Hand-over note, after visiting a building-services contractor.

They need a reduced pressure zone backflow preventer for DN40 drinking-water supplies, complete with a shut-off at each end and a strainer ahead of it. It protects the mains from boiler plant, laundries and dosing rigs. We expect 5,000 a year.

**Fit**
- Level pipe ending in male R 1½ threads, up to 850 mm between the assembly's end faces.
- Pipe axis 200 mm from the wall. Nothing may foul the wall in any position.
- Nothing lower than 155 mm below the pipe axis, to keep the air gap above their drain funnel.

**Duty**
- Line pressure 10 bar, shell test at 20 bar. The plant may push back at 10 bar for weeks.
- Water up to 75 °C. Grit above 1.5 mm must not reach the checks.
- Loss through the preventer itself no more than 110 kPa at 380 L/min.
- Each check holds at least 7 kPa in the direction of flow.
- The relief opens before the inlet's lead over the zone falls to 14 kPa, at any line pressure.

**Use**
- Tested yearly through three ¼ BSP test points. Everything that wears must come out with the body still in the pipe, and the body must come out without turning the pipes.
- Shut-offs work by hand with no more than 150 N, and show from across the room whether they are open.

**Cost**
- Works cost of about €240 complete.

The maker is a general waterworks-valve firm. It has machining, assembly and pressure testing in house, and regular suppliers for sand, die and investment casting, forging, pressing, plastics and rubber moulding, fabrication, springs, plating and catalogue parts.

The designer's answer:

**What the pressures have to do**

The line runs at 10 bar. I size for 12 bar to leave something for surge. The relief valve must open while the inlet still leads the zone by more than 14 kPa, and the first check creates that lead. Too weak a first check lets the vent drip; too strong a one spends the 110 kPa loss budget. I set the first check to open near 50 kPa, the relief in the twenties, and the second check just above its 7 kPa.

The checks seal on a lip of 42 mm mean diameter, 1,385 mm². A 68 N spring opens the first at 68/1,385 = 49 kPa, and 14 N opens the second at 10 kPa. The first poppet lifts 10.5 mm and the second 14 mm. More lift on the first would save loss, but would also cut the lead that keeps the vent shut under flow.

The heavy load is back-pressure. On the second check's whole 66 mm bore, 12 bar gives 3,421 mm² × 1.2 MPa = 4.1 kN toward the inlet, for weeks.

**One opening for two checks**

The wearing parts must come out in the pipe, so the body opens at the top. A cover over each check is the obvious layout, but each cover needs a flange about 97 mm long. My chain is valve 125, gap 15, strainer 116, union 73.5, body between unions 242.5, union 73.5 and valve 125: 770.5 mm. Another flange takes that to about 868 mm, over the limit, and adds a second cover to pay for. So one 76 × 74 mm opening serves both. Each check is a cartridge, lowered in and pushed sideways into its bore, one upstream and one downstream. Each bore has a 20° lead-in for the O-ring.

A slotted retainer drops between the cartridges and holds them home. Back-pressure passes from the second seat through the retainer and the first cage to the first seat and a shoulder in the body. The cage's four 20 mm struts have about 262 mm² at their weakest, so 16 MPa; the retainer's slotted end has about 377 mm², so 11 MPa. The second seat has a 68 mm flange on its nose. A screwdriver levers it out by that flange, which enters neither bore, so the cartridges cannot be swapped.

Turned bronze cartridges would carry the load easily, but every seat, cage and poppet would be a machining job. The cost aim decides for injection-moulded PPS-GF40, with only the seats' seal grooves turned afterwards. Walls are mostly 3 to 4.5 mm and drafted.

**A vent that ignores line pressure**

The relief valve compares inlet and zone pressure across a rolling diaphragm. Hung upright, its vent chamber, seat, diaphragm and cover stack to about 119 mm. Even starting at the barrel's underside, 43 mm down, that reaches 162 mm, too low for the air gap. I lay it along the pipe, 88 mm below the axis, with the vent leg dropping straight beside it. The lowest point is then 138 mm.

The disc shuts off a drain at air pressure, so line pressure holds it shut: 452 mm² × 1.2 MPa = 543 N, against a spring of only 90 N. A plain diaphragm valve would stay shut even with the inlet's lead gone. I put a 24 mm piston on the other end of the stem, with air behind it, and give the seat lip the same 24 mm crest. The two forces cancel. What remains is 90 N on 3,290 mm², or 27 kPa. I estimate 19 N of seal drag, which lowers opening to just over 21 kPa. The piston's O-ring is therefore a thin PTFE-coated 1.5 mm cord, squeezed only 11%.

Acetal would slide well, but from 20 to 75 °C a 24 mm acetal piston grows about 0.14 mm. The clearance is 0.16 mm, and water uptake takes what is left. The piston is PPS-GF40 too.

Inlet pressure reaches the cover through a cored passage and a pressed-in brass bush. The bush also stops the cover being fitted upside down.

**Castings, forgings and the rest**

The body has crossing waterways, a keel, a drum and a vent leg. At 5,000 a year a cored sand casting in phosphor bronze makes all that in one piece. It asks for one parting plane, 1.2° of draft, walls around 6 mm and 1.5 mm of stock on machined faces. The covers, outlet adapter, strainer body and strainer cap are cast the same way.

For the shut-offs, a gate valve's handwheel says nothing from across the room. A ball valve's lever does, and it needs only a quarter turn. The ball is 60 mm with a 39 mm bore, floating between PTFE seats backed by O-rings. The stem goes in from inside, with its collar under a ledge, so pressure cannot blow it out. Valve bodies, caps, balls, union parts and the nipple are hot-forged CW724R silicon brass, then turned. Stems, glands, bush and vent plug are turned from bar of the same alloy. The common CW617N and C360 cost less, but they contain about 2 to 3% lead and can lose zinc in aggressive water. CW724R has at most 0.1% lead and resists zinc loss, so one model can serve markets with low-lead rules too, once the bronze's lead is limited to match.

The strainer's screen has 1,200 holes of 1.2 mm: 1,357 mm², or 1.2 times the 38 mm bore. It is punched flat, rolled and seam welded. Levers are stamped from S355 and zinc plated, with moulded PVC grips. The diaphragm is NBR moulded on cloth; discs and union gaskets are die cut, and springs coiled in stainless. Bolts, O-rings, screws, pins and test cocks are bought, the cocks in a lead-free make.

**Putting it together**

The outlet adapter goes on first. Then the second cartridge, the first cartridge, the retainer, the O-ring and the top cover. Stem, disc, diaphragm and piston are built into the relief cover, so the diaphragm's rim is seated in plain sight. That cover closes over seat and spring; the free spring is about 10 mm longer than its room, so the bolts catch before it loads. Plug, plate and cocks follow, then unions, strainer, nipple and valves. The taper pipe joints get anaerobic sealant, the cocks PTFE tape.

**Against the brief**

- Pipe threads: met, Rp 1½ at both ends.
- Length: met, 770.5 mm between end faces, of 850 mm allowed. The open levers lie over the pipe about 100 mm beyond each end.
- Wall: met. A shut lever reaches 163 mm from the axis, and the wall is at 200 mm.
- Depth: met, 138 mm against 155 mm.
- 10 bar working and 20 bar shell test: to be tested. The root of the relief cover's hub comes near the bronze's yield by estimate and may take a small local set. With only two bolts, that cover also lifts slightly at the sensing port, against 0.5 mm of O-ring squeeze. Both must be worked out at 20 bar before release, with a thicker root or more bolts if the cover sets or leaks.
- Lasting back-pressure: to be tested. The stresses are low, but the first cage is hot, wet plastic under constant load, and it is the piece I trust least. Its creep in 75 °C water has to be worked out too.
- 75 °C: to be tested, with the diaphragm's cloth and the piston's fit in mind.
- Grit: met, 1.2 mm holes against 1.5 mm grit.
- Drinking water: not shown. The plastics and rubbers still need approved grades.
- Loss: to be tested. I estimate about 101 kPa at 380 L/min, which leaves less margin than the estimate's own error. If it comes out over 110 kPa, the first check's lift must grow and the relief's lead be checked again.
- Checks: met by calculation, 49 and 10 kPa.
- Relief: 21 to 27 kPa by calculation, to be tested. Drag above about 44 N after a long stand would take it below 14 kPa. These sums take the lip to seal at 24 mm; at its crest's outer edge, 24.4 mm, 12 bar adds 18 N and opening falls to about 16 kPa. The spring's tolerance must be set to stay above 14 kPa even then.
- Test points: met, three ¼ BSP cocks.
- Service: met for the preventer and strainer, missed for the shut-offs. The checks come out through the top, the relief parts through their own cover, and two unions free the body. The ball seats come out only with the body off and the valve unscrewed. Before release, both shut-offs must become three-piece ball valves, whose middle unbolts while the ends stay on their threads; the pair may be up to 79.5 mm longer than now, and their extra cost has to be worked out against the €240. The model doesn't have them yet. The cages and springs differ between the checks and must go back on their own seats.
- Hand force: to be tested. I estimate about 7 N·m from pressure alone, or 60 N at 120 mm; seat preload and packing add to that. The lever's position shows open or shut: met.
- Cost: not costed. Castings, forgings, machining and bought parts must be priced at 5,000 a year against the €240. The single top cover, moulded cartridges and one-piece body serve it; the silicon brass costs more than common brass.

design.py (build123d, millimetres) builds the pieces and their assembly, and ends with product, the parts list, where each made piece names the folder of its shop programs. Its other words: bodies: what moves as one, the first standing still; joins: how the copies of a body hold; joints: a tree, each at 0 in the pose drawn; holds_by: the pair that keeps a setting, or hand, or load; stops: copies that meet at the end of a range; springs: their two ends; order: each copy with the way it comes from, and how far; show: about six seconds of the product at work; stands: false if it is held, hung or bolted down; mounted: what a wall, door or bench holds; bends: pressed aside as the other moves; in_place: wound, tied or threaded where it sits; yearly: how many are made in a year; spec: the ratings, loads, sizes and flows of such a product. Part 1 of 2:

FILE: design.py
"""Reduced pressure zone backflow preventer, DN40, with two ball valves, a Y-strainer and two unions. Water runs toward -x."""
from functools import cache
from math import acos, atan2, cos, hypot, radians, sin, sqrt, tan

from build123d import *


# Standard faces: ISO 7-1 taper threads in parallel sockets, R and Rp 1 1/2 at the pipe ends, 1/4 at the test ports; M8 bolts
PIPE_TAPER, PIPE_GAUGE, PORT_GAUGE = 1 / 16, 12.7, 6
PIPE, PIPE_PITCH, PIPE_CORE, PIPE_DEEP, PIPE_RUNOUT, PIPE_ENGAGED = 47.803, 2.309, 44.85, 19, 4, 16
PORT, PORT_PITCH, PORT_CORE, PORT_DEEP = 13.157, 1.337, 11.8, 11
BOLT, BOLT_PITCH, BOLT_CORE, BOLT_CLEAR = 8, 1.25, 6.8, 9
BORE, END_AF, STUB = 38, 55, 26
DRAFT, STOCK, BLEND, FORGE_DRAFT, SQUEEZE = 1.2, 1.5, 3, 1.5, 0.4
SLOPE = tan(radians(DRAFT))

# Body; its origin lies on the pipe axis, under the middle of the top cover
HEIGHT, BARREL_R, OUTLET_X, BARREL_X, BOSS_R, INLET_X = 138, 43, -108, 64, 26.5, 88
CHAMBER_R, CHAMBER_W, CHAMBER_X = 50, 87, (-48, 46)
TOP_Z, TOP_UNDER, TOP_W, TOP_BOLTS, LUG_R, TOP_TAP, TOP_DRILL = 46, 30, 90, 80, 8.5, 13, 15
EAR_R, OUTLET_BOLTS, OUTLET_FLANGE = 10, 106, 22
PAD_X, PAD_W, PAD_Z, PAD_T = -98, 66, 44, 5
PLATE_X, PLATE_L, PLATE_W, PLATE_T, PIN_SPAN, PIN_D, PIN_L, PIN_DRILL = -73.5, 43, 58, 0.61, 48, 2.5, 5, 6
COCK_X, COCK_BOSS_R, COCK_BOSS_Z = (74.5, 19.5, -119.5), 12, (PAD_Z, 65, PAD_Z)
KEEL_W, KEEL_Z, LEG_X = 48, -70, (-19, 21)
DROP, DRUM_R, DRUM_X, FLANGE_R, FLANGE_X, RELIEF_X, RELIEF_BOLTS = 88, 45.5, 20, 50, 47, 65, 116
OPENING, OPENING_R, MOUTH_DEEP, WALL = (76, 74), 18, 7, 6
GROOVE_OUT, GROOVE_W, GROOVE_DEEP = 3.4, 3.175, 2  # for the cover's O-ring
CHECK_BORE, CHECK_X, SHOULDER_BORE, LEAD_D, LEAD_X = 66, (54, -39), 50, 69, (37.4, 41.5)  # each bore has a lead-in of 20 degrees
SENSE_R, SENSE_D, SENSE_SEAL, SENSE_SEAL_DEEP, BUSH_D, BUSH_IN, BUSH_L = 51, 4, 11, 1.5, 6, 7, 11.5  # the sensing passage
THROAT, THROAT_EDGE, SEAT_X, SEAT_SPOT, SEAT_SEAL, SEAT_SEAL_DEEP, SEAT_HOLE = 76, 0.6, 25, 50, 32, 3.4, 28
SEAT_LEAD, SEAT_LEAD_ANGLE = 0.75, 30  # the lead-in for the relief seat's O-ring

# Covers
COVER_T, ADAPTER_T, ADAPTER_L = 10, 13, 26.5
SPIGOT_BORE, GLAND_ROOT, SEAL_Z, SEAL_W = 54, 61.2, 5.5, 4
LID_T, HUB_R, HUB_Z, LID_STOP, PLUG_D, PLUG_PITCH, PLUG_DEEP, PLUG_AF, PLUG_H, PLUG_VENT = 15, 33, 28, 6, 27, 1, 8.5, 36, 7, 3
CHANNEL_W, CHANNEL_Z, LID_ROOM = 9, (5.5, 10.5), 7.5  # cored from the sensing port to the room behind the diaphragm

# Check module, along the flow from the first seat's upstream face
SEAT_BORE, SEAT_D, DISC_Z, DISC_T, DISC_D, HUB_D, CAGE_Z, MODULE_L, SKIN = 40, 65.8, 19, 3, 46, 9.6, 13.5, 56, 3
LIFT, STRUT_W, STRUT_FLARE = (10.5, 14), (20, 10), (10, 4)  # first and second check
WASHER_D, WASHER_T, WASHER_HOLE, SPRING_BORE, DISC_BORE, POPPET_T = 34, 1.52, 4.5, 21.6, 9.3, 4.5
BITE, DECK_R, NOSE, PRY_D, PRY_T = 0.8, 27.5, 7.5, 68, 3.5  # the lip stands BITE above the seat's deck; only the second seat has a nose
BAYONET_R, BAYONET_W, BAYONET_T, TOOTH, MODULE_GIVE = 29.5, 11.5, 2.5, 0.35, 0.5  # pressed in by MODULE_GIVE, the cage turns free
STRUT_T, SPOKE_W, RIB_SPAN, RIB_OVER, END_PLAY = 4, 6, 40, 3, 0.2
SLOTS, SLOT_W, SLOT_Z = 8, 10, 15  # in the retainer; they are narrower than the first cage's struts, which may stand at any angle
POPPET_BACK, ROOF_Z = DISC_Z + DISC_T + POPPET_T, MODULE_L - STRUT_T
RETAINER_L = CHECK_X[0] - MODULE_L - CHECK_X[1] - NOSE - 2 * END_PLAY
SPIGOT = CHECK_X[1] - MODULE_L - OUTLET_X - 0.1

# Relief valve, along x, open as it is when dry
VENT_BORE, TRAVEL, RELIEF_DISC_X, RELIEF_DISC_D, STEM_TUBE, FINGER_L = 22, 6, 37, 28, 32, 25
PLATEN_D, PLATEN_T, SKIRT, PISTON_D, PISTON_L, PISTON_BORE, STUD_D, STUD_PITCH, STUD_L = 62, 4, 8, 24, 17, 17.4, 24, 1.5, 10
WEB, PLY, FOLD_DEEP, BEAD_R, BEAD_W, BEAD_H, BEAD_DEEP = 1.2, 0.3, 7, (16, 41.4), 2.4, 2.9, 2.4  # the diaphragm; its two beads are squeezed 17%
PISTON_X = RELIEF_X + LID_STOP - SKIN
PLATEN_X = PISTON_X - WEB
RELIEF_SPRING_L = PLATEN_X - PLATEN_T - (SEAT_X + SKIN)

# Springs: wire, outside diameter, active coils, free length, fitted length
FIRST_SPRING = (2, SPRING_BORE + 4, 3.5, 48, ROOF_Z - POPPET_BACK)  # 68 N shut: opens at 49 kPa
SECOND_SPRING = (1.5, SPRING_BORE + 3, 3, 37, ROOF_Z - POPPET_BACK)  # 14 N shut: opens at 10 kPa
RELIEF_SPRING = (3.5, 46, 3, 44.5, RELIEF_SPRING_L)  # 90 N shut on 3290 mm2: opens at 27 kPa, and at 21 against 19 N of seal drag

# Union, along its axis from the tail's open end
TAIL_D, TAIL_L, COLLAR_D, COLLAR_Z, UNION_D, UNION_PITCH, UNION_CORE = 55.5, 33, 66, 27.5, 70, 2, 67.8
NUT_AF, NUT_Z, NUT_L, HALF_AF, HALF_Z, UNION_L = 81, 22.5, 27, 59, (54, 67), 73.5
GASKET_D, GASKET_BORE, GASKET_T = 57, 41, 2
NIPPLE_AF, NIPPLE_W, NIPPLE_GAP = 51, 9, 15

# Strainer; its origin is where the leg's axis meets the pipe's
STRAINER_X, STRAINER_END, RUN_R, LEG_ANGLE, LEG_R, LEG_FROM, LEG_L, LEG_COLLAR_R, LEG_COLLAR = (-80, 36), 27, 23, 45, 26, 14, 82, 28.5, 16
CAP_AF, CAP_H = 41, 12
CAP_D, CAP_PITCH, CAP_CORE, CAP_RECESS, CAP_RECESS_DEEP, CAP_PLUG, PTFE_T = 45, 1.5, 43.4, 51, 5, 10, 1.5
SCREEN_D, SCREEN_T, SCREEN_FROM, SCREEN_L, SCREEN_SEAT, FUNNEL = 38, 0.61, 15.5, 60, 38.4, (18, 22.5)
MESH_D, MESH_ROUND, MESH_ROWS, MESH_STEP, MESH_FROM = 1.2, 52, 24, 1.95, 5

# Ball valve; its origin is the ball's centre, and the cap and lever lie toward +x
VALVE_END, VALVE_R, BAND_R, BAND_X, JOINT_X, CAP_COLLAR, SHOULDER_X, OCTAGON_X = 62.5, 34.5, 35.5, 21, 29.5, 4, -20, -30
NECK_R, NECK_Z, STOP_W, STOP_Y, STOP_Z = 13, 48, 8, (11, 17), (39, 52.5)
BALL_R, BALL_BORE, RING_D, RING_X, JOINT_D, JOINT_PITCH, JOINT_CORE, JOINT_L = 30, 39, 50, 25, 64, 1.5, 62.4, 10
RING_L, RING_GAP, RING_REBATE, RING_REBATE_L = 6.2, 0.2, 44, 1.6  # an O-ring, squeezed 0.4, presses each seat on the ball
STEM_D, STEM_FLATS, STEM_THREAD, STEM_TOP = 14, 8, 10, 65
TANG, TANG_Z, STEM_COLLAR_Z, LEDGE_Z = 8, 24, (30.5, 32.5), 34
BOX_D, BOX_Z, PACKING_T, GLAND_D, GLAND_PITCH, GLAND_NOSE, GLAND_SLOT = 19, 36.5, 4, 20, 1, 2.5, 3.175
GLAND_Z = BOX_Z + PACKING_T
LEVER_Z, LEVER_T, LEVER_W, LEVER_BEND_R, CRANK_X, CRANK_RISE, CRANK, RISE, REACH, GRIP_T = 49, 4, 20, 6, 22, 20.5, 60, 4.5, 163, 1.6
LOCK_WASHER_T = 2.5

# Test cock, from the face of its boss
COCK_NECK, COCK_BALL_Z, COCK_COLLAR_Z, COCK_TOP, COCK_AF, COCK_BORE, COCK_JOINT = 7, 23, 36.5, 53, 24, 7, 20

RELIEF_AXIS = Plane.YZ.shift_origin((0, 0, -DROP))
LEG_AXIS = Plane((0, 0, 0), x_dir=(0, 1, 0), z_dir=(-cos(radians(LEG_ANGLE)), 0, -sin(radians(LEG_ANGLE))))
CUT = Mode.SUBTRACT


def outline(points, plane=Plane.XY):
    """A polygon on a plane; a third number rounds that corner."""
    with BuildSketch(plane) as sketch:
        Polygon(*[p[:2] for p in points], align=None)
        for x, y, *radius in points:
            if radius:
                fillet(sketch.vertices().sort_by_distance((x, y, 0))[0], *radius)
    return sketch.sketch


def spin(profile, plane=Plane.XY, mode=Mode.ADD):
    """Revolves a profile of (radius, height) about the plane's normal."""
    revolve(outline(profile, Plane(plane.origin, plane.x_dir, -plane.y_dir)), Axis(plane.origin, plane.z_dir), mode=mode)


def to_axis(profile):
    """Closes a profile along the axis."""
    return [(0, profile[0][1]), *profile, (0, profile[-1][1])]


def band(inner, outer, start, end):
    return [(inner, start), (outer, start), (outer, end), (inner, end)]


def bead_groove(radius, start, end):
    return band(radius - GROOVE_W / 2, radius + GROOVE_W / 2, start, end)


def drilled(d, depth, thread=0, length=0, point=0.18):
    """A drilled hole with its point, from z = 0 down, tapped over a length."""
    mouth = [(thread / 2, 0), (thread / 2, -length), (d / 2, -length)] if thread else [(d / 2, 0)]
    return [(0, 0), *mouth, (d / 2, -depth), (0, -depth - point * d)]


def socket(face, way):
    """A female pipe thread and its run-out, from a face inward."""
    steps = [(PIPE / 2 + 0.5, 0), (PIPE / 2, 0.5), (PIPE / 2, PIPE_DEEP), (PIPE_CORE / 2, PIPE_DEEP), (PIPE_CORE / 2, PIPE_DEEP + PIPE_RUNOUT)]
    return [(r, face + way * depth) for r, depth in steps]


def end_chamfer(face, way):
    return [(END_AF / 2 - 0.5, face), (END_AF / 2 + 3, face + 1.6 * way)]


def pipe_end(face, way):
    """All that is turned away at a female end."""
    return to_axis([(END_AF / 2 + 3, face - 5 * way), *end_chamfer(face, way)[::-1], *socket(face, way)])


def taper_r(length, d=PIPE, gauge=PIPE_GAUGE):
    """The radius of a male taper thread, that far from its tip."""
    return (d + (length - gauge) * PIPE_TAPER) / 2


def stub(tip, way, length):
    """A male taper thread, from its tip to a shoulder. It is hand tight at its gauge length, and 1 1/2 turns more draw it home."""
    return [(taper_r(2) - 2, tip), (taper_r(2), tip + 2 * way), (taper_r(length), tip + way * length)]


def drafted(points, width, edge=0, draft=DRAFT):
    """A side view, drawn to both sides of the parting plane y = 0 with draft."""
    with BuildPart() as block:
        extrude(outline(points, Plane.XZ), width / 2, both=True, taper=draft)
        if edge:
            fillet(block.faces().filter_by(Axis.Y).edges(), edge)
    return block.part


def slab(section, start, end):
    """A section across the pipe between two drafted faces."""
    with BuildPart() as block:
        extrude(Plane.YZ.offset(start) * section, end - start, dir=(1, 0, 0))
        add(drafted(band(start, end, -200, 200), 200), mode=Mode.INTERSECT)
    return block.part


def hull(*circles):
    """A flange's outline: the belt round circles (x, y, r), listed anticlockwise."""
    runs = []
    for (x, y, r), (u, v, s) in zip(circles, circles[1:] + circles[:1]):
        a = atan2(v - y, u - x) - acos((r - s) / hypot(u - x, v - y))
        runs.append(((x + r * cos(a), y + r * sin(a)), (u + s * cos(a), v + s * sin(a)), s))
    with BuildSketch() as sketch:
        with BuildLine():
            for (start, end, radius), following in zip(runs, runs[1:] + runs[:1]):
                Line(start, end)
                RadiusArc(end, following[0], -radius)
        make_face()
    return sketch.sketch


def flats(across, start, end, sides=8, chamfer_at=(), draft=0):
    """Spanner flats along z, widest at start, with the corners chamfered at 30 degrees at the given ends."""
    r, way = across / 2 - abs(end - start) * tan(radians(draft)) - 0.2, 1 if end > start else -1
    with BuildPart() as prism:
        with BuildSketch(Plane.XY.offset(start)):
            RegularPolygon(across / 2, sides, major_radius=False, rotation=180 / sides)
        extrude(amount=end - start, taper=draft)
        for z in chamfer_at:
            spin([(r, z), (r + 12, z), (r + 12, z + (7 if z == start else -7) * way)], mode=CUT)
    return prism.part


def lying_octagon(start, end, draft):
    """A pipe end's octagon, with a ridge on the parting plane y = 0."""
    a, b = END_AF / 2, END_AF / 2 * tan(radians(22.5))
    half = [(0, -a - b * tan(radians(draft))), (b, -a), (a, -b), (a, b), (b, a)]
    with BuildPart() as prism:
        extrude(outline(half + [(-y, -z) for y, z in half], Plane.YZ.offset(start)), end - start, dir=(1, 0, 0))
        spin(to_axis([(a - 2, start), (a + 4, start + 4), (a + 4, end - 4), (a - 2, end)]), Plane.YZ, Mode.INTERSECT)
    return prism.part


def arrow(length, width):
    """A flow arrow whose point lies at the origin, toward -x."""
    head = 1.1 * width
    return [(0, 0), (head, -width / 2), (head, -width / 4), (length, -width / 4), (length, width / 4), (head, width / 4), (head, width / 2)]


def cross(width, turn=0):
    with BuildSketch() as sketch:
        with PolarLocations(0, 2, turn, 180):
            Rectangle(90, width)
    return sketch.sketch


def ring(bore, outside, thickness):
    with BuildPart() as part:
        spin(band(bore / 2, outside / 2, 0, thickness))
    return part.part


def top_plan():
    a, b, x = TOP_BOLTS / 2, TOP_W / 2, TOP_BOLTS / 2 + LUG_R + 0.1
    half = [(x, -a), (x + a * SLOPE, 0), (x, a), (a, a), (a, b), (-a, b), (-a, a)]
    with BuildSketch() as plan:
        add(outline(half + [(-u, -v) for u, v in half]))
        with GridLocations(TOP_BOLTS, TOP_BOLTS, 2, 2):
            Circle(LUG_R)
    return plan.sketch


def opening(wider=0):
    return RectangleRounded(OPENING[0] + 2 * wider, OPENING[1] + 2 * wider, OPENING_R + wider, mode=Mode.PRIVATE)


def outlet_plan():
    middle = (0, 0, BARREL_R + 0.5)
    return hull((OUTLET_BOLTS / 2, 0, EAR_R), middle, (-OUTLET_BOLTS / 2, 0, EAR_R), middle)


def relief_plan():
    middle = (0, 0, FLANGE_R)
    return hull((RELIEF_BOLTS / 2, 0, EAR_R), middle, (0, SENSE_R - 2, 9.5), middle, (-RELIEF_BOLTS / 2, 0, EAR_R), middle)


# ---------------------------------------------------------------- main body and its covers

INLET_END = INLET_X + STUB
BODY_STUB = [*stub(INLET_END, -1, STUB), (BOSS_R + 2, INLET_X)]
LEAD_IN = [(CHECK_BORE / 2, -LEAD_X[1]), (LEAD_D / 2, -LEAD_X[0]), (LEAD_D / 2, LEAD_X[0]), (CHECK_BORE / 2, LEAD_X[1])]
BODY_BORE = [(CHECK_BORE / 2 + 1, OUTLET_X), (CHECK_BORE / 2, OUTLET_X + 3), (CHECK_BORE / 2, CHECK_X[0])]
RELIEF_BORE = [(THROAT / 2 + THROAT_EDGE, RELIEF_X), (THROAT / 2, RELIEF_X - THROAT_EDGE), (THROAT / 2, FLANGE_X),
               (SEAT_SPOT / 2, FLANGE_X), (SEAT_SPOT / 2, SEAT_X), (SEAT_SEAL / 2 + SEAT_LEAD, SEAT_X), (SEAT_SEAL / 2, SEAT_X - SEAT_LEAD / tan(radians(SEAT_LEAD_ANGLE))),
               (SEAT_SEAL / 2, SEAT_X - SEAT_SEAL_DEEP), (SEAT_HOLE / 2, SEAT_X - SEAT_SEAL_DEEP), (SEAT_HOLE / 2, SEAT_X - 12)]
FACE_EDGE = BOSS_R + 1.5


@cache
def body_casting():
    """The outside as cast, with stock on the faces that are machined."""
    x0, x1 = CHAMBER_X
    with BuildPart() as top:
        extrude(Plane.XY.offset(TOP_UNDER - 2) * top_plan(), 25)
        add(drafted(band(-60, 60, TOP_UNDER - 1, TOP_Z + STOCK + 1), 120), mode=Mode.INTERSECT)
    with BuildPart() as body:
        spin([(0, OUTLET_X + 5), (BARREL_R, OUTLET_X + 5), (BARREL_R, x0 - 1, 2.5), (CHAMBER_R, x0, 3.5), (CHAMBER_R, x1, 3.5), (BARREL_R, x1 + 1, 2.5), (BARREL_R, BARREL_X - 1, 6),
              (BOSS_R, BARREL_X, 3), (BOSS_R, INLET_X + STOCK), (PIPE / 2 + STOCK, INLET_X + 3), (PIPE / 2 + STOCK, INLET_END + STOCK), (0, INLET_END + 3)], Plane.YZ)
        add(drafted([(x0 + 0.5, -20), (x0 + 0.5, KEEL_Z, 16), (LEG_X[0], KEEL_Z, 4), (LEG_X[0], -HEIGHT, 4), (LEG_X[1], -HEIGHT, 4), (LEG_X[1], KEEL_Z),
                     (FLANGE_X + 8, KEEL_Z), (FLANGE_X + 8, -20)], KEEL_W, 2.5))
        fillet(body.edges(Select.NEW), BLEND)
        with BuildSketch(), Locations((COCK_X[0] - 4, 0)):
            SlotCenterToCenter(8, 2 * COCK_BOSS_R - 2)
        extrude(amount=60)
        fillet(body.edges(Select.NEW), BLEND)
        add(drafted(band(-200, 200, -200, PAD_Z + STOCK + 0.5), CHAMBER_W), mode=Mode.INTERSECT)
        add(drafted(band(x0 + 1, x1 - 1, 0, TOP_UNDER + 10), CHAMBER_W, 4))
        add(top.part)
        add(slab(outlet_plan(), OUTLET_X - STOCK - 1, OUTLET_X + OUTLET_FLANGE + 1))
        add(drafted(band(PAD_X, x0 + 3, PAD_Z - PAD_T - 1, PAD_Z + STOCK + 1), PAD_W))
        add(drafted(band(PAD_X + 2, x0 + 4, 20, PAD_Z - 2), PAD_W - 10, 2))
        add(drafted(band(sum(LEG_X) / 2 - 4, sum(LEG_X) / 2 + 4, 1 - HEIGHT, 12 - HEIGHT), KEEL_W + 8, 1.5))  # lugs for the air-gap drain
        spin([(0, 4), (27.5, 5.5, 3), (27.5, DRUM_X - 1, BLEND), (DRUM_R, DRUM_X, 5), (DRUM_R, FLANGE_X - 4, BLEND), (FLANGE_R - 0.5, FLANGE_X + 1), (0, FLANGE_X + 1)], RELIEF_AXIS)
        add(slab(Pos(0, -DROP) * relief_plan(), FLANGE_X - 1, RELIEF_X + STOCK + 1))
        for side in (1, -1):
            extrude(Pos(-41, side * CHAMBER_W / 2) * outline(arrow(39, 12), Plane.XZ), 1, dir=(0, side, 0))
    return body.part


@cache
def body_core(prints=5):
    """The waterways as cast"""
    land, half = CHECK_BORE / 2 - 2, OPENING[0] / 2
    with BuildPart() as core:
        with BuildSketch(Plane.XY.offset(-CHAMBER_R)):
            add(opening())
        extrude(amount=CHAMBER_R + TOP_Z - MOUTH_DEEP + 1)
        with BuildSketch():
            add(opening(-STOCK))
        extrude(amount=TOP_Z + prints)
        with BuildSketch(Plane.YZ):
            Circle(CHAMBER_R - WALL)
            Rectangle(2 * CHAMBER_R, 200, align=(Align.CENTER, Align.MIN))
        extrude(amount=half + 1, both=True, mode=Mode.INTERSECT)
        spin(to_axis([(land, OUTLET_X - prints), (land, OUTLET_X + 14), (BARREL_R - WALL, OUTLET_X + 22), (BARREL_R - WALL, -half - 20), (land, -half - 12),
                    (land, -half), (land + 5, -half), (land + 5, half), (land, half), (land, CHECK_X[0] - STOCK), (SHOULDER_BORE / 2, CHECK_X[0] - STOCK),
                    (SHOULDER_BORE / 2, BARREL_X - WALL, 3), (BORE / 2, BARREL_X - WALL), (BORE / 2, INLET_END + prints)]), Plane.YZ)
        add(drafted(band(CHECK_X[0] - 2.5, RELIEF_X - BUSH_IN + 0.2, SENSE_R - DROP - 4, 0), 12, 2))
        add(drafted([(1 - half, -20), (1 - half, KEEL_Z + 8, 8), (half - 4, KEEL_Z + 8), (half - 4, -20)], KEEL_W - 2 * WALL, 3))
        spin(to_axis([(SEAT_HOLE / 2 - 2, 5), (SEAT_HOLE / 2 - 2, SEAT_X + STOCK), (DRUM_R - WALL, SEAT_X + STOCK, 4), (DRUM_R - WALL, FLANGE_X + 5),
                    (THROAT / 2 - STOCK, FLANGE_X + 10), (THROAT / 2 - STOCK, RELIEF_X + prints)]), RELIEF_AXIS)
        with BuildSketch(Plane.XY.offset(KEEL_Z - 1)):
            with Locations((sum(LEG_X) / 2, 0)):
                RectangleRounded(LEG_X[1] - LEG_X[0] - 2 * WALL, KEEL_W - 2 * WALL, 4)
        extrude(amount=-(HEIGHT + KEEL_Z + prints))
    return core.part

def make_body():
    with BuildPart() as body:
        add(body_casting())
        add(body_core(), mode=CUT)
        spin(band(0, 70, OUTLET_X - 5, OUTLET_X), Plane.YZ, CUT)
        spin(to_axis([*BODY_BORE[:2], *LEAD_IN, BODY_BORE[2]]), Plane.YZ, CUT)
        spin([(0, INLET_END + 5), (0, INLET_END), *BODY_STUB, (BOSS_R + 2, INLET_END + 5)], Plane.YZ, CUT)
        extrude(outline(band(-60, 60, -60, 60), Plane.XY.offset(TOP_Z)), 5, mode=CUT)
        with BuildSketch(Plane.XY.offset(TOP_Z)):
            add(opening())
        extrude(amount=-MOUTH_DEEP, mode=CUT)
        with BuildSketch(Plane.XY.offset(TOP_Z)):
            add(opening(GROOVE_OUT + GROOVE_W / 2))
            add(opening(GROOVE_OUT - GROOVE_W / 2), mode=CUT)
        extrude(amount=-GROOVE_DEEP, mode=CUT)
        for start, end in ((OUTLET_X - 5, -TOP_BOLTS / 2 - 10), (TOP_BOLTS / 2 + 10, INLET_X + 5)):
            extrude(outline(band(start, end, -60, 60), Plane.XY.offset(PAD_Z)), 5, mode=CUT)
        extrude(outline(band(-80, 80, -HEIGHT - 5, -FACE_EDGE), Plane.YZ.offset(RELIEF_X)), 5, mode=CUT)
        spin(to_axis(RELIEF_BORE), RELIEF_AXIS, CUT)
        for place in GridLocations(TOP_BOLTS, TOP_BOLTS, 2, 2).local_locations:
            spin(drilled(BOLT_CORE, TOP_DRILL, BOLT, TOP_TAP), Plane(place).offset(TOP_Z), CUT)
        for side in (1, -1):
            spin(drilled(PIN_D, PIN_DRILL), Plane((PLATE_X, side * PIN_SPAN / 2, PAD_Z)), CUT)
            spin(band(0, BOLT / 2, 0, OUTLET_FLANGE + 2), Plane.YZ.shift_origin((0, side * OUTLET_BOLTS / 2, 0)).offset(OUTLET_X), CUT)
            spin(band(0, BOLT / 2, FLANGE_X - 2, RELIEF_X), Plane.YZ.shift_origin((0, side * RELIEF_BOLTS / 2, -DROP)), CUT)
        spin(drilled(PORT_CORE, PAD_Z - 14, PORT, PORT_DEEP), Plane((COCK_X[0], 0, PAD_Z)), CUT)
        spin(drilled(BUSH_D, BUSH_IN + 2, SENSE_SEAL, SENSE_SEAL_DEEP), Plane.YZ.shift_origin((0, 0, SENSE_R - DROP)).offset(RELIEF_X), CUT)
    return body.part


def make_port_bush():
    """It carries the port's O-ring, and lets the relief cover on one way only"""
    with BuildPart() as bush:
        r = BUSH_D / 2 + 0.015
        spin([(SENSE_D / 2, 0), (r - 0.3, 0), (r, 0.8), (r, BUSH_L - 1.2), (r - 0.5, BUSH_L), (SENSE_D / 2, BUSH_L)])
    return bush.part


COVER_BOSS = COCK_BOSS_Z[1] - TOP_Z


def top_cover_casting():
    with BuildPart() as cover:
        with BuildSketch(Plane.XY.offset(-STOCK)):
            Rectangle(TOP_BOLTS + 2 * LUG_R - 2, TOP_BOLTS)
            Rectangle(TOP_BOLTS, TOP_W)
            with GridLocations(TOP_BOLTS, TOP_BOLTS, 2, 2):
                Circle(LUG_R + 0.2)
            fillet(vertices(), 2)
        extrude(amount=COVER_T + STOCK, taper=DRAFT)
        fillet(faces().sort_by(Axis.Z)[-1].edges(), 1)
        spin([(0, 0), (COCK_BOSS_R + 3.5, 0), (COCK_BOSS_R + 3.5, COVER_T), (COCK_BOSS_R + 0.8, COVER_T, 2), (COCK_BOSS_R + 0.3, COVER_BOSS + STOCK),
              (0, COVER_BOSS + STOCK)], Plane((COCK_X[1], 0, 0)))
    return cover.part


def make_top_cover():
    with BuildPart() as cover:
        add(top_cover_casting())
        split(bisect_by=Plane.XY)
        split(bisect_by=Plane.XY.offset(COVER_BOSS), keep=Keep.BOTTOM)
        with GridLocations(TOP_BOLTS, TOP_BOLTS, 2, 2):
            Hole(BOLT_CLEAR / 2)
        spin(drilled(PORT_CORE, COVER_BOSS + 1, PORT, PORT_DEEP), Plane((COCK_X[1], 0, COVER_BOSS)), CUT)
    return cover.part


ADAPTER_END, ADAPTER_COCK = ADAPTER_L + STUB, OUTLET_X - COCK_X[2]
ADAPTER_STUB = [*stub(ADAPTER_END, -1, STUB), (BOSS_R + 2, ADAPTER_L)]
ADAPTER_SPIGOT = [(SEAT_D / 2 - 1, -SPIGOT), (SEAT_D / 2, 2 - SPIGOT), (SEAT_D / 2, 0), (70, 0)]
ADAPTER_BORE = [(SPIGOT_BORE / 2 + 0.5, -SPIGOT), (SPIGOT_BORE / 2, -6), (BORE / 2, 6), (BORE / 2, ADAPTER_END)]


def adapter_casting():
    """Its z runs with the flow from the joint face; y is up."""
    with BuildPart() as adapter:
        extrude(Plane.XY.offset(-STOCK) * outlet_plan(), ADAPTER_T + STOCK, taper=DRAFT)
        fillet(faces().sort_by(Axis.Z)[-1].edges(), 1.5)
        spin(to_axis([(SEAT_D / 2 + STOCK, -SPIGOT - STOCK), (SEAT_D / 2 + STOCK + 0.5, -STOCK), (BOSS_R + 6, ADAPTER_T - 1), (BOSS_R + 6, ADAPTER_T), (BOSS_R + 0.3, ADAPTER_T, 5),
                    (BOSS_R - 0.1, ADAPTER_L + STOCK), (PIPE / 2 + STOCK + 0.5, ADAPTER_L + 2), (PIPE / 2 + 1.2, ADAPTER_END + STOCK)]))
        r = COCK_BOSS_R
        extrude(outline([(-r - 0.5, -STOCK), (r + 0.5, -STOCK), (r, ADAPTER_COCK + r + 0.5, r - 0.5), (-r, ADAPTER_COCK + r + 0.5, r - 0.5)], Plane.XZ), -PAD_Z - 2)
        extrude(outline([(PAD_Z + 2, -5), (PAD_Z + 1, 40), (60, 40), (60, -5)], Plane.YZ), 20, both=True, mode=CUT)
    return adapter.part


def make_outlet_adapter():
    with BuildPart() as adapter:
        add(adapter_casting())
        spin([(0, -SPIGOT - 5), (0, -SPIGOT), *ADAPTER_SPIGOT, (70, -SPIGOT - 5)], mode=CUT)
        spin([(0, ADAPTER_END + 5), (0, ADAPTER_END), *ADAPTER_STUB, (BOSS_R + 2, ADAPTER_END + 5)], mode=CUT)
        spin(to_axis(ADAPTER_BORE), mode=CUT)
        spin(band(GLAND_ROOT / 2, SEAT_D / 2, -SEAL_Z - SEAL_W, -SEAL_Z), mode=CUT)
        split(bisect_by=Plane.XZ.offset(-PAD_Z))
        with GridLocations(OUTLET_BOLTS, 0, 2, 1):
            Hole(BOLT_CLEAR / 2)
        spin(drilled(PORT_CORE, PAD_Z - 14, PORT, PORT_DEEP), Plane((0, PAD_Z, ADAPTER_COCK), z_dir=(0, 1, 0)), CUT)
    return adapter.part


PLUG_CORE = PLUG_D - 1.1 * PLUG_PITCH
LID_THREAD = [(PLUG_D / 2, HUB_Z), (PLUG_D / 2, HUB_Z - PLUG_DEEP), (PLUG_CORE / 2, HUB_Z - PLUG_DEEP), (PLUG_CORE / 2, HUB_Z - PLUG_DEEP - 2)]
LID_BORE = [(PISTON_D / 2 + 0.6, LID_STOP), (PISTON_D / 2, LID_STOP + 1.5), (PISTON_D / 2, HUB_Z)]
LID_RIM = [(BEAD_R[1], 0), (BEAD_R[1], WEB), (THROAT / 2, WEB), (THROAT / 2, LID_STOP)]


def relief_cover_core():
    """The room behind the diaphragm, and a tongue that forms the sensing channel. The hub is solid, to keep the cover on its seals between the two bolts"""
    low, high = CHANNEL_Z
    with BuildPart() as core:
        spin(to_axis([(THROAT / 2 - 2.5, -20), (THROAT / 2 - 1.3, -STOCK), (THROAT / 2 - 1.7, LID_ROOM, 2), (18.2, LID_ROOM, 2), (17.5, LID_STOP - STOCK)]))
        with BuildSketch(Plane.XY.offset(low)), Locations((0, SENSE_R + 2.5)):
            RectangleRounded(CHANNEL_W, SENSE_R - THROAT / 2 + 12, 4, align=(Align.CENTER, Align.MAX))
        extrude(amount=high - low)
    return core.part


def relief_cover_casting():
    with BuildPart() as cover:
        extrude(Plane.XY.offset(-STOCK) * relief_plan(), LID_T + STOCK, taper=DRAFT)
        fillet(faces().sort_by(Axis.Z)[-1].edges(), 1.5)
        spin(to_axis([(HUB_R + 4, LID_T - 1), (HUB_R + 4, LID_T), (HUB_R + 0.3, LID_T, 2), (HUB_R - 0.2, HUB_Z + STOCK)]))
    return cover.part


def make_relief_cover():
    with BuildPart() as cover:
        add(relief_cover_casting())
        add(relief_cover_core(), mode=CUT)
        split(bisect_by=Plane.XY)
        split(bisect_by=Plane.XY.offset(HUB_Z), keep=Keep.BOTTOM)
        for profile in (to_axis(LID_RIM), bead_groove(BEAD_R[1], 0, BEAD_DEEP), to_axis(LID_BORE), to_axis(LID_THREAD)):
            spin(profile, mode=CUT)
        with GridLocations(RELIEF_BOLTS, 0, 2, 1):
            Hole(BOLT_CLEAR / 2)
        spin(drilled(BUSH_D + 0.2, CHANNEL_Z[0] + 2), Plane((0, SENSE_R, 0), z_dir=(0, 0, -1)), CUT)
    return cover.part


PLUG_SHANK = [(PLUG_D / 2 - 0.6, 1 - PLUG_DEEP), (PLUG_D / 2, 1.6 - PLUG_DEEP), (PLUG_D / 2, 0)]
PLUG_RELIEF = (PLUG_D / 2 - 0.8, -1.5, 0)


def make_vent_plug():
    with BuildPart() as plug:
        add(flats(PLUG_AF, 0, PLUG_H, 6, [PLUG_H]), rotation=(0, 0, 30))
        spin(to_axis(PLUG_SHANK))
        spin(band(PLUG_RELIEF[0], PLUG_D / 2, *PLUG_RELIEF[1:]), mode=CUT)
        Hole(PLUG_VENT / 2)  # lets air in behind the piston
    return plug.part


def make_data_plate():
    with BuildPart() as plate:
        with BuildSketch():
            RectangleRounded(PLATE_L, PLATE_W, 2)
            with GridLocations(0, PIN_SPAN, 1, 2):
                Circle(PIN_D / 2 + 0.15, mode=CUT)
        extrude(amount=PLATE_T)
    return plate.part


# ---------------------------------------------------------------- check modules


SHOULDER_Z, DECK_Z, BAYONET_Z = CAGE_Z - MODULE_GIVE, DISC_Z + SQUEEZE - BITE, CAGE_Z + BAYONET_T


def check_seat(face):
    """A cup that narrows to the lip. Under back-pressure the poppet's rim lands on the deck round the lip. Four bayonet lugs take the cage."""
    r = SEAT_BORE / 2
    with BuildPart() as seat:
        spin([*face, (SEAT_D / 2, SHOULDER_Z), (DECK_R, SHOULDER_Z), (DECK_R, DECK_Z), (r + 2.2, DECK_Z), (r + 1.6, DECK_Z + BITE, 0.5), (r + 0.4, DECK_Z + BITE, 0.5),
              (r, DECK_Z), (r + 0.1, DECK_Z - 3, 2), (DECK_R - 0.5, SHOULDER_Z - 5, 2)])
        spin(band(GLAND_ROOT / 2, SEAT_D / 2, SEAL_Z, SEAL_Z + SEAL_W), mode=CUT)
        with BuildSketch(Plane.XY.offset(BAYONET_Z)):
            Circle(BAYONET_R)
            Circle(DECK_R - 1, mode=CUT)
            add(cross(BAYONET_W + 3.5), mode=Mode.INTERSECT)
        extrude(amount=DECK_Z - BAYONET_Z)
        with BuildSketch(Plane.XY.offset(BAYONET_Z)):  # the spring holds two of the cage's lugs between these teeth
            Circle(BAYONET_R)
            Circle(DECK_R - 1, mode=CUT)
            Rectangle(BAYONET_W + 3.5, SEAT_D, mode=Mode.INTERSECT)
            Rectangle(BAYONET_W + 0.5, SEAT_D, mode=CUT)
        extrude(amount=-TOOTH)
    return seat.part


def make_check_seat():
    return check_seat([(DECK_R - 0.2, 0), (SEAT_D / 2, 0, 1)])


def make_second_seat():
    """A screwdriver levers it out by the flange on its nose, which fits no bore: the modules cannot be swapped, nor this one reversed."""
    return check_seat([(DECK_R - 0.2, -NOSE), (PRY_D / 2, -NOSE, 1), (PRY_D / 2, PRY_T - NOSE), (GLAND_ROOT / 2, PRY_T - NOSE, 0.5), (GLAND_ROOT / 2, 2, 0.5), (SEAT_D / 2, 2)])


GUIDE_END, CAGE_ROOF, CAGE_L = [POPPET_BACK + lift - CAGE_Z for lift in LIFT], ROOF_Z - CAGE_Z, MODULE_L - CAGE_Z
FOOT_R, FOOT_H, CROWN_R = SEAT_D / 2 - 0.2, 7, DECK_R + STRUT_T


def check_cage(strut, flare, guide_end, tail_bore):
    """Four struts on a closed ring stand well clear of the poppet, with open windows between them. The guide's end stops the poppet."""
    foot = [(BAYONET_R + 0.2, FOOT_H), (BAYONET_R + 0.3, 0), (FOOT_R, 0), (FOOT_R - 0.1, FOOT_H)]
    wall = [foot[0], foot[3], (CROWN_R, CAGE_L, 0.5), (DECK_R + 0.1, CAGE_L), (DECK_R, CAGE_ROOF)]
    with BuildPart() as cage:  # the struts are drafted, and flare into the foot
        for width, height, draft in ((strut, CAGE_L, 0.6), (strut + 1.2 * flare, flare, 35)):
            with BuildPart():
                spin(wall)
                extrude(Plane.XY.offset(FOOT_H) * cross(width, 45), height, taper=draft, mode=Mode.INTERSECT)
        with BuildSketch(Plane.XY.offset(CAGE_ROOF)):
            Circle(CROWN_R - 2)
            add(cross(SPOKE_W, 45), mode=Mode.INTERSECT)
            Circle(SPRING_BORE / 2 + 2.7)
        extrude(amount=STRUT_T, taper=1)
        spin(foot)
        spin(to_axis([(7.2, guide_end), (7.6, CAGE_ROOF - 1.5), (SPRING_BORE / 2 - 0.3, CAGE_ROOF - 1.5), (SPRING_BORE / 2 - 0.2, CAGE_ROOF)]))
        spin(to_axis([(HUB_D / 2 + 0.15, guide_end), (tail_bore / 2, CAGE_L)]), mode=CUT)
        with BuildSketch():  # bayonet lugs: an eighth of a turn locks them
            Circle(FOOT_R - 1)
            Circle(DECK_R + 0.2, mode=CUT)
            add(cross(BAYONET_W), mode=Mode.INTERSECT)
        extrude(amount=BAYONET_T)
    return cage.part


def make_check_cage():
    """Its wide struts bear the back-pressure on the second check, and its short lift keeps enough difference on the relief valve under flow."""
    return check_cage(STRUT_W[0], STRUT_FLARE[0], GUIDE_END[0], HUB_D + 0.7)


def make_second_cage():
    """Narrow struts and a long lift keep the pressure loss low. Its short guide tapers with the poppet's stem."""
    return check_cage(STRUT_W[1], STRUT_FLARE[1], GUIDE_END[1], HUB_D)


def make_poppet():
    """From the disc's face; the stem runs in the cage's guide."""
    back, end, r = DISC_T + POPPET_T, MODULE_L - SKIN - DISC_Z, DISC_D / 2
    with BuildPart() as poppet:
        spin([(0, 13.5), (1.7, 13.5), (1.85, SQUEEZE), (HUB_D / 2, SQUEEZE), (HUB_D / 2, DISC_T), (r, DISC_T), (r, 0), (r + 2, 0), (r + 2, DISC_T), (r + 1, back),
              (SPRING_BORE / 2 - 0.2, back), (SPRING_BORE / 2 - 0.3, back + 1.5), (8.5, back + 1.5), (8.4, back), (HUB_D / 2, back), (HUB_D / 2 - 0.25, end, 0.5),
              (2.4, end), (2.2, 16), (0, 16)])
    return poppet.part


def make_check_disc():
    return ring(DISC_BORE, DISC_D, DISC_T)


def make_disc_washer():
    return ring(WASHER_HOLE, WASHER_D, WASHER_T)


def coil(wire, outside, coils, free, fitted):
    """A coil spring as the room that it takes when fitted"""
    return ring(outside - 2 * wire, outside, fitted)


def make_first_spring():
    return coil(*FIRST_SPRING)


def make_second_spring():
    return coil(*SECOND_SPRING)


RETAINER_EDGE = 1.5


def make_retainer():
    """A sleeve from the first cage to the second seat, whose slots lay the zone open to the relief valve.
    A saddle on the cage's struts and two ribs on the seat centre it; the ribs are a handle, and stand under the cover."""
    r, edge, end, w = CROWN_R, RETAINER_EDGE, RETAINER_L, SLOT_W / 2
    with BuildPart() as retainer:
        spin(to_axis([(r + SKIN - 0.1, -RIB_OVER), (r + SKIN, edge), (r - 1, edge + SKIN)]))
        extrude(outline([(0.2, -RIB_OVER - 1), (0, edge), (0.2, end), (-50, end), (-50, -RIB_OVER - 1)], Plane.YZ), 50, both=True, mode=CUT)
        with BuildSketch(Plane.XY.offset(edge)) as ribs, GridLocations(RIB_SPAN, 0, 2, 1):
            Rectangle(SKIN + 0.3, TOP_Z - 0.5, align=(Align.CENTER, Align.MIN))
        extrude(ribs.sketch, end + RIB_OVER - edge, taper=0.6)
        extrude(ribs.sketch, -edge - RIB_OVER, taper=0.6)
        spin(to_axis([(r + 0.3, -RIB_OVER), (r + 0.2, 0), (r - 2, 0), (r - 2, end), (PRY_D / 2 + 0.1, end), (PRY_D / 2 + 0.2, end + RIB_OVER)]), mode=CUT)
        spin([(DECK_R - 0.2, 0), (r - 0.1, 0), (r, edge), (r - 0.3, end), (DECK_R + 0.1, end)])
        slot = extrude(outline([(-w, end), (0.5 - w, SLOT_Z, 4), (w - 0.5, SLOT_Z, 4), (w, end)], Plane.YZ), r + 0.5, mode=Mode.PRIVATE)
        with PolarLocations(0, SLOTS, 180 / SLOTS):
            add(slot, mode=CUT)
    return retainer.part


# ---------------------------------------------------------------- relief valve

RELIEF_LIP = RELIEF_DISC_X - TRAVEL + SQUEEZE - SEAT_X


def make_relief_seat():
    """The lip's crest has the piston's diameter, so that line pressure does not shift the opening point."""
    r, lip, fit, guide, tip = VENT_BORE / 2, RELIEF_LIP, SEAT_HOLE / 2 + 0.025, STEM_TUBE / 2 + 0.15, SKIN + FINGER_L
    with BuildPart() as seat:
        with BuildSketch(Plane.XY.offset(SKIN)):  # fingers guide the stem and centre the spring
            Circle(guide + 3.1)
            Circle(guide, mode=CUT)
            add(cross(17, 45), mode=CUT)
        extrude(amount=FINGER_L, taper=0.6)
        spin(to_axis([(guide, tip - 3.5), (guide + 1.8, tip)]), mode=CUT)
        spin([(r + 0.2, -10), (fit - 0.6, -10), (fit, -9), (fit, -2), (fit + 0.2, 0), (SEAT_SPOT / 2 - 1, 0), (SEAT_SPOT / 2 - 1, SKIN), (r + 2.6, SKIN, 0.5), (r + 2.4, lip - 2.5),
              (PISTON_D / 2 + 0.2, lip), (PISTON_D / 2 - 0.2, lip), (r, lip - 1)])
    return seat.part


STEM_L, STUD_CORE = PLATEN_X - RELIEF_DISC_X, STUD_D - 1.1 * STUD_PITCH
SCREW_BOSS_Z = 16.5  # the stem is gated on this boss's end, inside its hollow
STUD_MOUTH_Z = STEM_L - 2.5  # a plain mouth takes the run-out of the stud's thread
STUD_HOLE = [(STUD_D / 2 + 0.2, STEM_L), (STUD_D / 2 + 0.2, STUD_MOUTH_Z), (STUD_D / 2, STUD_MOUTH_Z), (STUD_D / 2, STEM_L - STUD_L - 1),
             (STUD_CORE / 2, STEM_L - STUD_L - 1), (STUD_CORE / 2, STEM_L - STUD_L - 3)]


def relief_stem_moulding():
    """From the disc's face to the diaphragm, whose fold rolls on the skirt. The screw's hole is blind, so nothing leads to the drain."""
    r, rim, under, floor = STEM_TUBE / 2, PLATEN_D / 2, STEM_L - PLATEN_T, DISC_T + SKIN + 0.5
    with BuildPart() as stem:
        spin([(0, 14), (1.85, 14), (2, SQUEEZE), (HUB_D / 2, SQUEEZE), (HUB_D / 2, DISC_T), (RELIEF_DISC_D / 2, DISC_T), (RELIEF_DISC_D / 2, 1), (r - 1.3, 1), (r - 0.25, 3), (r, under, 2),
              (rim - SKIN, under, 1), (rim - SKIN + 0.3, STEM_L - SKIRT), (rim - 0.2, STEM_L - SKIRT, 1), (rim, STEM_L - 1), (rim, STEM_L, 0.8),
              (STUD_CORE / 2 - 0.2, STEM_L), (STUD_CORE / 2 - 0.45, floor, 1), (HUB_D / 2 + 0.1, floor, 1), (HUB_D / 2 - 0.1, SCREW_BOSS_Z, 1), (0, SCREW_BOSS_Z)])
        spin(bead_groove(BEAD_R[0], PISTON_X - BEAD_DEEP - RELIEF_DISC_X, STEM_L), mode=CUT)
    return stem.part


def make_relief_stem():
    with BuildPart() as stem:
        add(relief_stem_moulding())
        spin([(9, STEM_L), *STUD_HOLE, (9, STUD_HOLE[-1][1])], mode=CUT)
    return stem.part


def make_relief_disc():
    return ring(DISC_BORE, RELIEF_DISC_D, DISC_T)


FOLD_IN, FOLD_OUT, FOLD_RISE = PLATEN_D / 2 + 0.1, THROAT / 2 - 0.1, PLATEN_X - RELIEF_X

def fold(t):
    """The diaphragm's run from bead to bead, t above its low-pressure side."""
    return [(BEAD_R[0], FOLD_RISE + t), (FOLD_IN + t, FOLD_RISE + t, 0.8 + t), (FOLD_IN + t + 0.15, t - FOLD_DEEP, 3.2 - t), (FOLD_OUT - t - 0.15, t - FOLD_DEEP, 3.2 - t),
            (FOLD_OUT - t, t, 0.8 + t), (BEAD_R[1], t)]


def make_diaphragm_ply():
    """Polyester cloth on the low-pressure side. It carries the fold's pull, 3.6 N/mm at 12 bar, into both beads."""
    with BuildPart() as ply:
        spin(fold(0) + fold(PLY)[::-1])
        spin(band(BEAD_R[1] - PLY, BEAD_R[1], 0, FOLD_RISE + PLY))
    return ply.part


def diaphragm_outside():
    """From the body's face. A bead in the cover and one in the stem seal and anchor it; the fold rolls as the stem moves."""
    squeeze = (BEAD_H - BEAD_DEEP) / 2
    with BuildPart() as diaphragm:
        spin(fold(0) + fold(WEB)[::-1])
        for r, low in zip(BEAD_R, (FOLD_RISE + WEB - BEAD_DEEP - squeeze, -squeeze)):
            spin([(*corner, 0.5) for corner in band(r - BEAD_W / 2, r + BEAD_W / 2, low, low + BEAD_H)])
    return diaphragm.part


def make_diaphragm():
    with BuildPart() as diaphragm:
        add(diaphragm_outside())
        add(make_diaphragm_ply(), mode=CUT)
    return diaphragm.part


PISTON_SEAL = (10.67, 11.3, 13.3)  # a thin cord, squeezed 11%, since drag here lowers the opening point
PISTON_R, STUD_END = PISTON_D / 2 - 0.08, -WEB - STUD_L
PISTON_OUT = [(PISTON_R - 0.5, PISTON_L), (PISTON_R, PISTON_L - 1), (PISTON_R, SKIN)]
STUD = [(STUD_D / 2 - 1, STUD_END), (STUD_D / 2, STUD_END + 1), (STUD_D / 2, -WEB)]


def piston_with(outside, stud):
    """A slotted key on its rib screws it into the stem until its hub lands, which sets the squeeze of the diaphragm's bead."""
    hub, floor = BEAD_R[0] - GROOVE_W / 2, STUD_END + SKIN
    with BuildPart() as piston:
        spin([(0, STUD_END), *stud, (hub, -WEB), (hub, 0), (PLATEN_D / 2, 0, 0.8), (PLATEN_D / 2, SKIN), *outside[::-1], (PISTON_BORE / 2, PISTON_L),
              (PISTON_BORE / 2 - 0.3, floor, 1), (0, floor)])
        with BuildSketch(Plane.XY.offset(floor - 1)):
            Rectangle(PISTON_BORE + 1, 2.4)
        extrude(amount=6, taper=1)
    return piston.part


def make_piston():
    with BuildPart() as piston:
        add(piston_with(PISTON_OUT, STUD))
        spin(band(PISTON_SEAL[0], PISTON_R, *PISTON_SEAL[1:]), mode=CUT)
    return piston.part


def make_relief_spring():
    return coil(*RELIEF_SPRING)


# ---------------------------------------------------------------- unions and nipple

TAIL_OUT = [(TAIL_D / 2 - 1, 0), (TAIL_D / 2, 1), (TAIL_D / 2, COLLAR_Z), (COLLAR_D / 2, COLLAR_Z), (COLLAR_D / 2, TAIL_L)]
TAIL_IN = [*socket(0, 1), (BORE / 2, PIPE_DEEP + PIPE_RUNOUT + 2), (BORE / 2, TAIL_L)]


def make_union_tail():
    with BuildPart() as tail:
        spin(TAIL_OUT + TAIL_IN[::-1])
    return tail.part


NUT_LIP = COLLAR_Z - NUT_Z
NUT_IN = [(UNION_D / 2 + 0.5, NUT_L), (UNION_D / 2, NUT_L - 0.5), (UNION_D / 2, NUT_LIP + 4), (UNION_CORE / 2, NUT_LIP + 4), (UNION_CORE / 2, NUT_LIP),
          (TAIL_D / 2 + 0.35, NUT_LIP), (TAIL_D / 2 + 0.35, 0)]


def make_union_nut():
    with BuildPart() as nut:
        add(flats(NUT_AF, NUT_L, 0, 8, [0, NUT_L], FORGE_DRAFT))
        spin(to_axis(NUT_IN), mode=CUT)
    return nut.part


HALF_FLATS, HALF_END = [z - TAIL_L for z in HALF_Z], UNION_L + PIPE_ENGAGED - TAIL_L
HALF_THREAD = [(UNION_D / 2 - 1.5, 0), (UNION_D / 2, 1.5), (UNION_D / 2, HALF_FLATS[0] - 2), (UNION_D / 2 - 2, HALF_FLATS[0])]
HALF_STUB = stub(HALF_END, -1, HALF_END - HALF_FLATS[1])
HALF_IN = [(GASKET_D / 2 + 1, 0), (GASKET_D / 2 + 1, GASKET_T - SQUEEZE), (BORE / 2, GASKET_T - SQUEEZE), (BORE / 2, HALF_END)]


def make_union_half():
    with BuildPart() as half:
        add(flats(HALF_AF, *HALF_FLATS, 8, HALF_FLATS[1:], FORGE_DRAFT))
        spin(to_axis(HALF_THREAD))
        spin(to_axis(HALF_STUB))
        spin(to_axis(HALF_IN), mode=CUT)
    return half.part


def make_union_gasket():
    return ring(GASKET_BORE, GASKET_D, GASKET_T)


NIPPLE_END = NIPPLE_GAP / 2 + PIPE_ENGAGED
NIPPLE_STUB = [*stub(NIPPLE_END, -1, NIPPLE_END - NIPPLE_W / 2), (NIPPLE_AF / 2 - 0.5, NIPPLE_W / 2), (NIPPLE_AF / 2 + 2.5, NIPPLE_W / 2 - 1.7)]


def make_nipple():
    with BuildPart() as nipple:
        spin(to_axis([*NIPPLE_STUB, (NIPPLE_STUB[-1][0], 0)]))
        mirror(about=Plane.XY)
        add(flats(NIPPLE_AF, -NIPPLE_END, NIPPLE_END), mode=Mode.INTERSECT)
        Hole(BORE / 2)
    return nipple.part


# ---------------------------------------------------------------- strainer

RECESS_Z = LEG_L - CAP_RECESS_DEEP
LEG_MOUTH_Z = RECESS_Z - CAP_PITCH  # a plain mouth takes the run-out of the cap's thread
LEG_BORE = [(CAP_RECESS / 2, LEG_L), (CAP_RECESS / 2, RECESS_Z), (CAP_D / 2 + 0.2, RECESS_Z), (CAP_D / 2 + 0.2, LEG_MOUTH_Z), (CAP_D / 2, LEG_MOUTH_Z),
            (CAP_D / 2, RECESS_Z - CAP_PLUG - 1), (CAP_CORE / 2, RECESS_Z - CAP_PLUG - 1),
            (CAP_CORE / 2, FUNNEL[1]), (SCREEN_SEAT / 2, FUNNEL[0]), (SCREEN_SEAT / 2, SCREEN_FROM)]  # a funnel leads the screen into its seat


@cache
def strainer_casting():
    start, end = STRAINER_X
    with BuildPart() as body:
        spin(band(0, RUN_R, start + 5, end - 5), Plane.YZ)
        spin(to_axis([(RUN_R - 4, 2), (LEG_R, LEG_FROM, BLEND), (LEG_R, LEG_L)]), LEG_AXIS)
        fillet(body.edges(Select.NEW), BLEND)
        for face, way in zip(STRAINER_X, (1, -1)):
            spin(to_axis([(RUN_R + 3, face + 5 * way), (RUN_R + 3, face + STRAINER_END * way), (RUN_R - 1, face + (STRAINER_END + 4) * way)]), Plane.YZ)
        add(lying_octagon(start - 5, start + STRAINER_END + 1.5, DRAFT))
        add(lying_octagon(end - STRAINER_END - 1.5, end + 5, DRAFT))
        spin([(0, LEG_L - LEG_COLLAR - 1.4), (LEG_R - 1, LEG_L - LEG_COLLAR - 1.4), (LEG_COLLAR_R, LEG_L - LEG_COLLAR), (LEG_COLLAR_R, LEG_L + STOCK), (0, LEG_L + 3)], LEG_AXIS)
        add(drafted(band(start - 2.5, end + 2.5, -100, 40), 80), mode=Mode.INTERSECT)
        for place, plane, radius, length in ((Pos(-47, 0, 0), Plane.YZ, RUN_R, 25), (Rot(0, -LEG_ANGLE, 0) * Pos(-50, 0, -7), LEG_AXIS, LEG_R, 14)):
            with BuildPart() as raised:
                extrude(place * outline(arrow(length, 7), Plane.XZ), 40, both=True)
                spin(band(0, radius + 0.8, -100, 100), plane, Mode.INTERSECT)
    return body.part


@cache
def strainer_core(prints=5):
    """A wall across the run makes all water enter the screen's mouth"""
    start, end = STRAINER_X
    room = LEG_R - 4
    with BuildPart() as outlet:
        spin(band(0, BORE / 2, start - prints, 20), Plane.YZ)
        split(bisect_by=LEG_AXIS.offset(FUNNEL[0]))
        spin(to_axis([(LEG_R + 2, FUNNEL[0]), (room + 1, FUNNEL[1] + 2)]), LEG_AXIS, CUT)
    with BuildPart() as core:
        spin(band(0, BORE / 2, -50, end + prints), Plane.YZ)
        split(bisect_by=LEG_AXIS.offset(SCREEN_FROM - 3.5), keep=Keep.BOTTOM)
        add(outlet.part)
        spin(to_axis([(16, 3), (16, FUNNEL[0] - 2), (room, FUNNEL[1] + 4), (room, RECESS_Z - CAP_PLUG - 7), (CAP_CORE / 2 - STOCK, RECESS_Z - CAP_PLUG - 3),
                    (CAP_CORE / 2 - STOCK, LEG_L + prints)]), LEG_AXIS)
    return core.part


def make_strainer_body():
    with BuildPart() as body:
        add(strainer_casting())
        add(strainer_core(), mode=CUT)
        for face, way in zip(STRAINER_X, (1, -1)):
            spin(pipe_end(face, way), Plane.YZ, CUT)
        spin(to_axis([(LEG_COLLAR_R + 1, LEG_L + 5), (LEG_COLLAR_R + 1, LEG_L), *LEG_BORE]), LEG_AXIS, CUT)
    return body.part


CAP_FLANGE = CAP_RECESS_DEEP - PTFE_T
CAP_FLOOR = SCREEN_FROM + SCREEN_L + 0.8 - RECESS_Z - PTFE_T
CAP_OUT = [(CAP_D / 2 - 1, -CAP_PLUG - PTFE_T), (CAP_D / 2, 1 - CAP_PLUG - PTFE_T), (CAP_D / 2, 0), (CAP_RECESS / 2 - 0.2, 0), (CAP_RECESS / 2 - 0.2, CAP_FLANGE)]
CAP_IN = [(SCREEN_SEAT / 2 + 0.5, -CAP_PLUG - PTFE_T), (SCREEN_SEAT / 2, 1 - CAP_PLUG - PTFE_T), (SCREEN_SEAT / 2, CAP_FLOOR)]
CAP_GASKET = (CAP_D + 0.1, CAP_RECESS - 0.2, PTFE_T)
CAP_POCKET = [(0, -CAP_PLUG - 20), (17.2, -CAP_PLUG - 20), (15, CAP_FLANGE + CAP_H - 5, 4), (0, CAP_FLANGE + CAP_H - 5)]


def make_strainer_cap():
    with BuildPart() as cap:
        add(flats(CAP_AF, CAP_FLANGE, CAP_FLANGE + CAP_H, 6, [CAP_FLANGE + CAP_H], DRAFT))
        spin(to_axis(CAP_OUT))
        spin(to_axis(CAP_IN), mode=CUT)
        spin(CAP_POCKET, mode=CUT)
    return cap.part
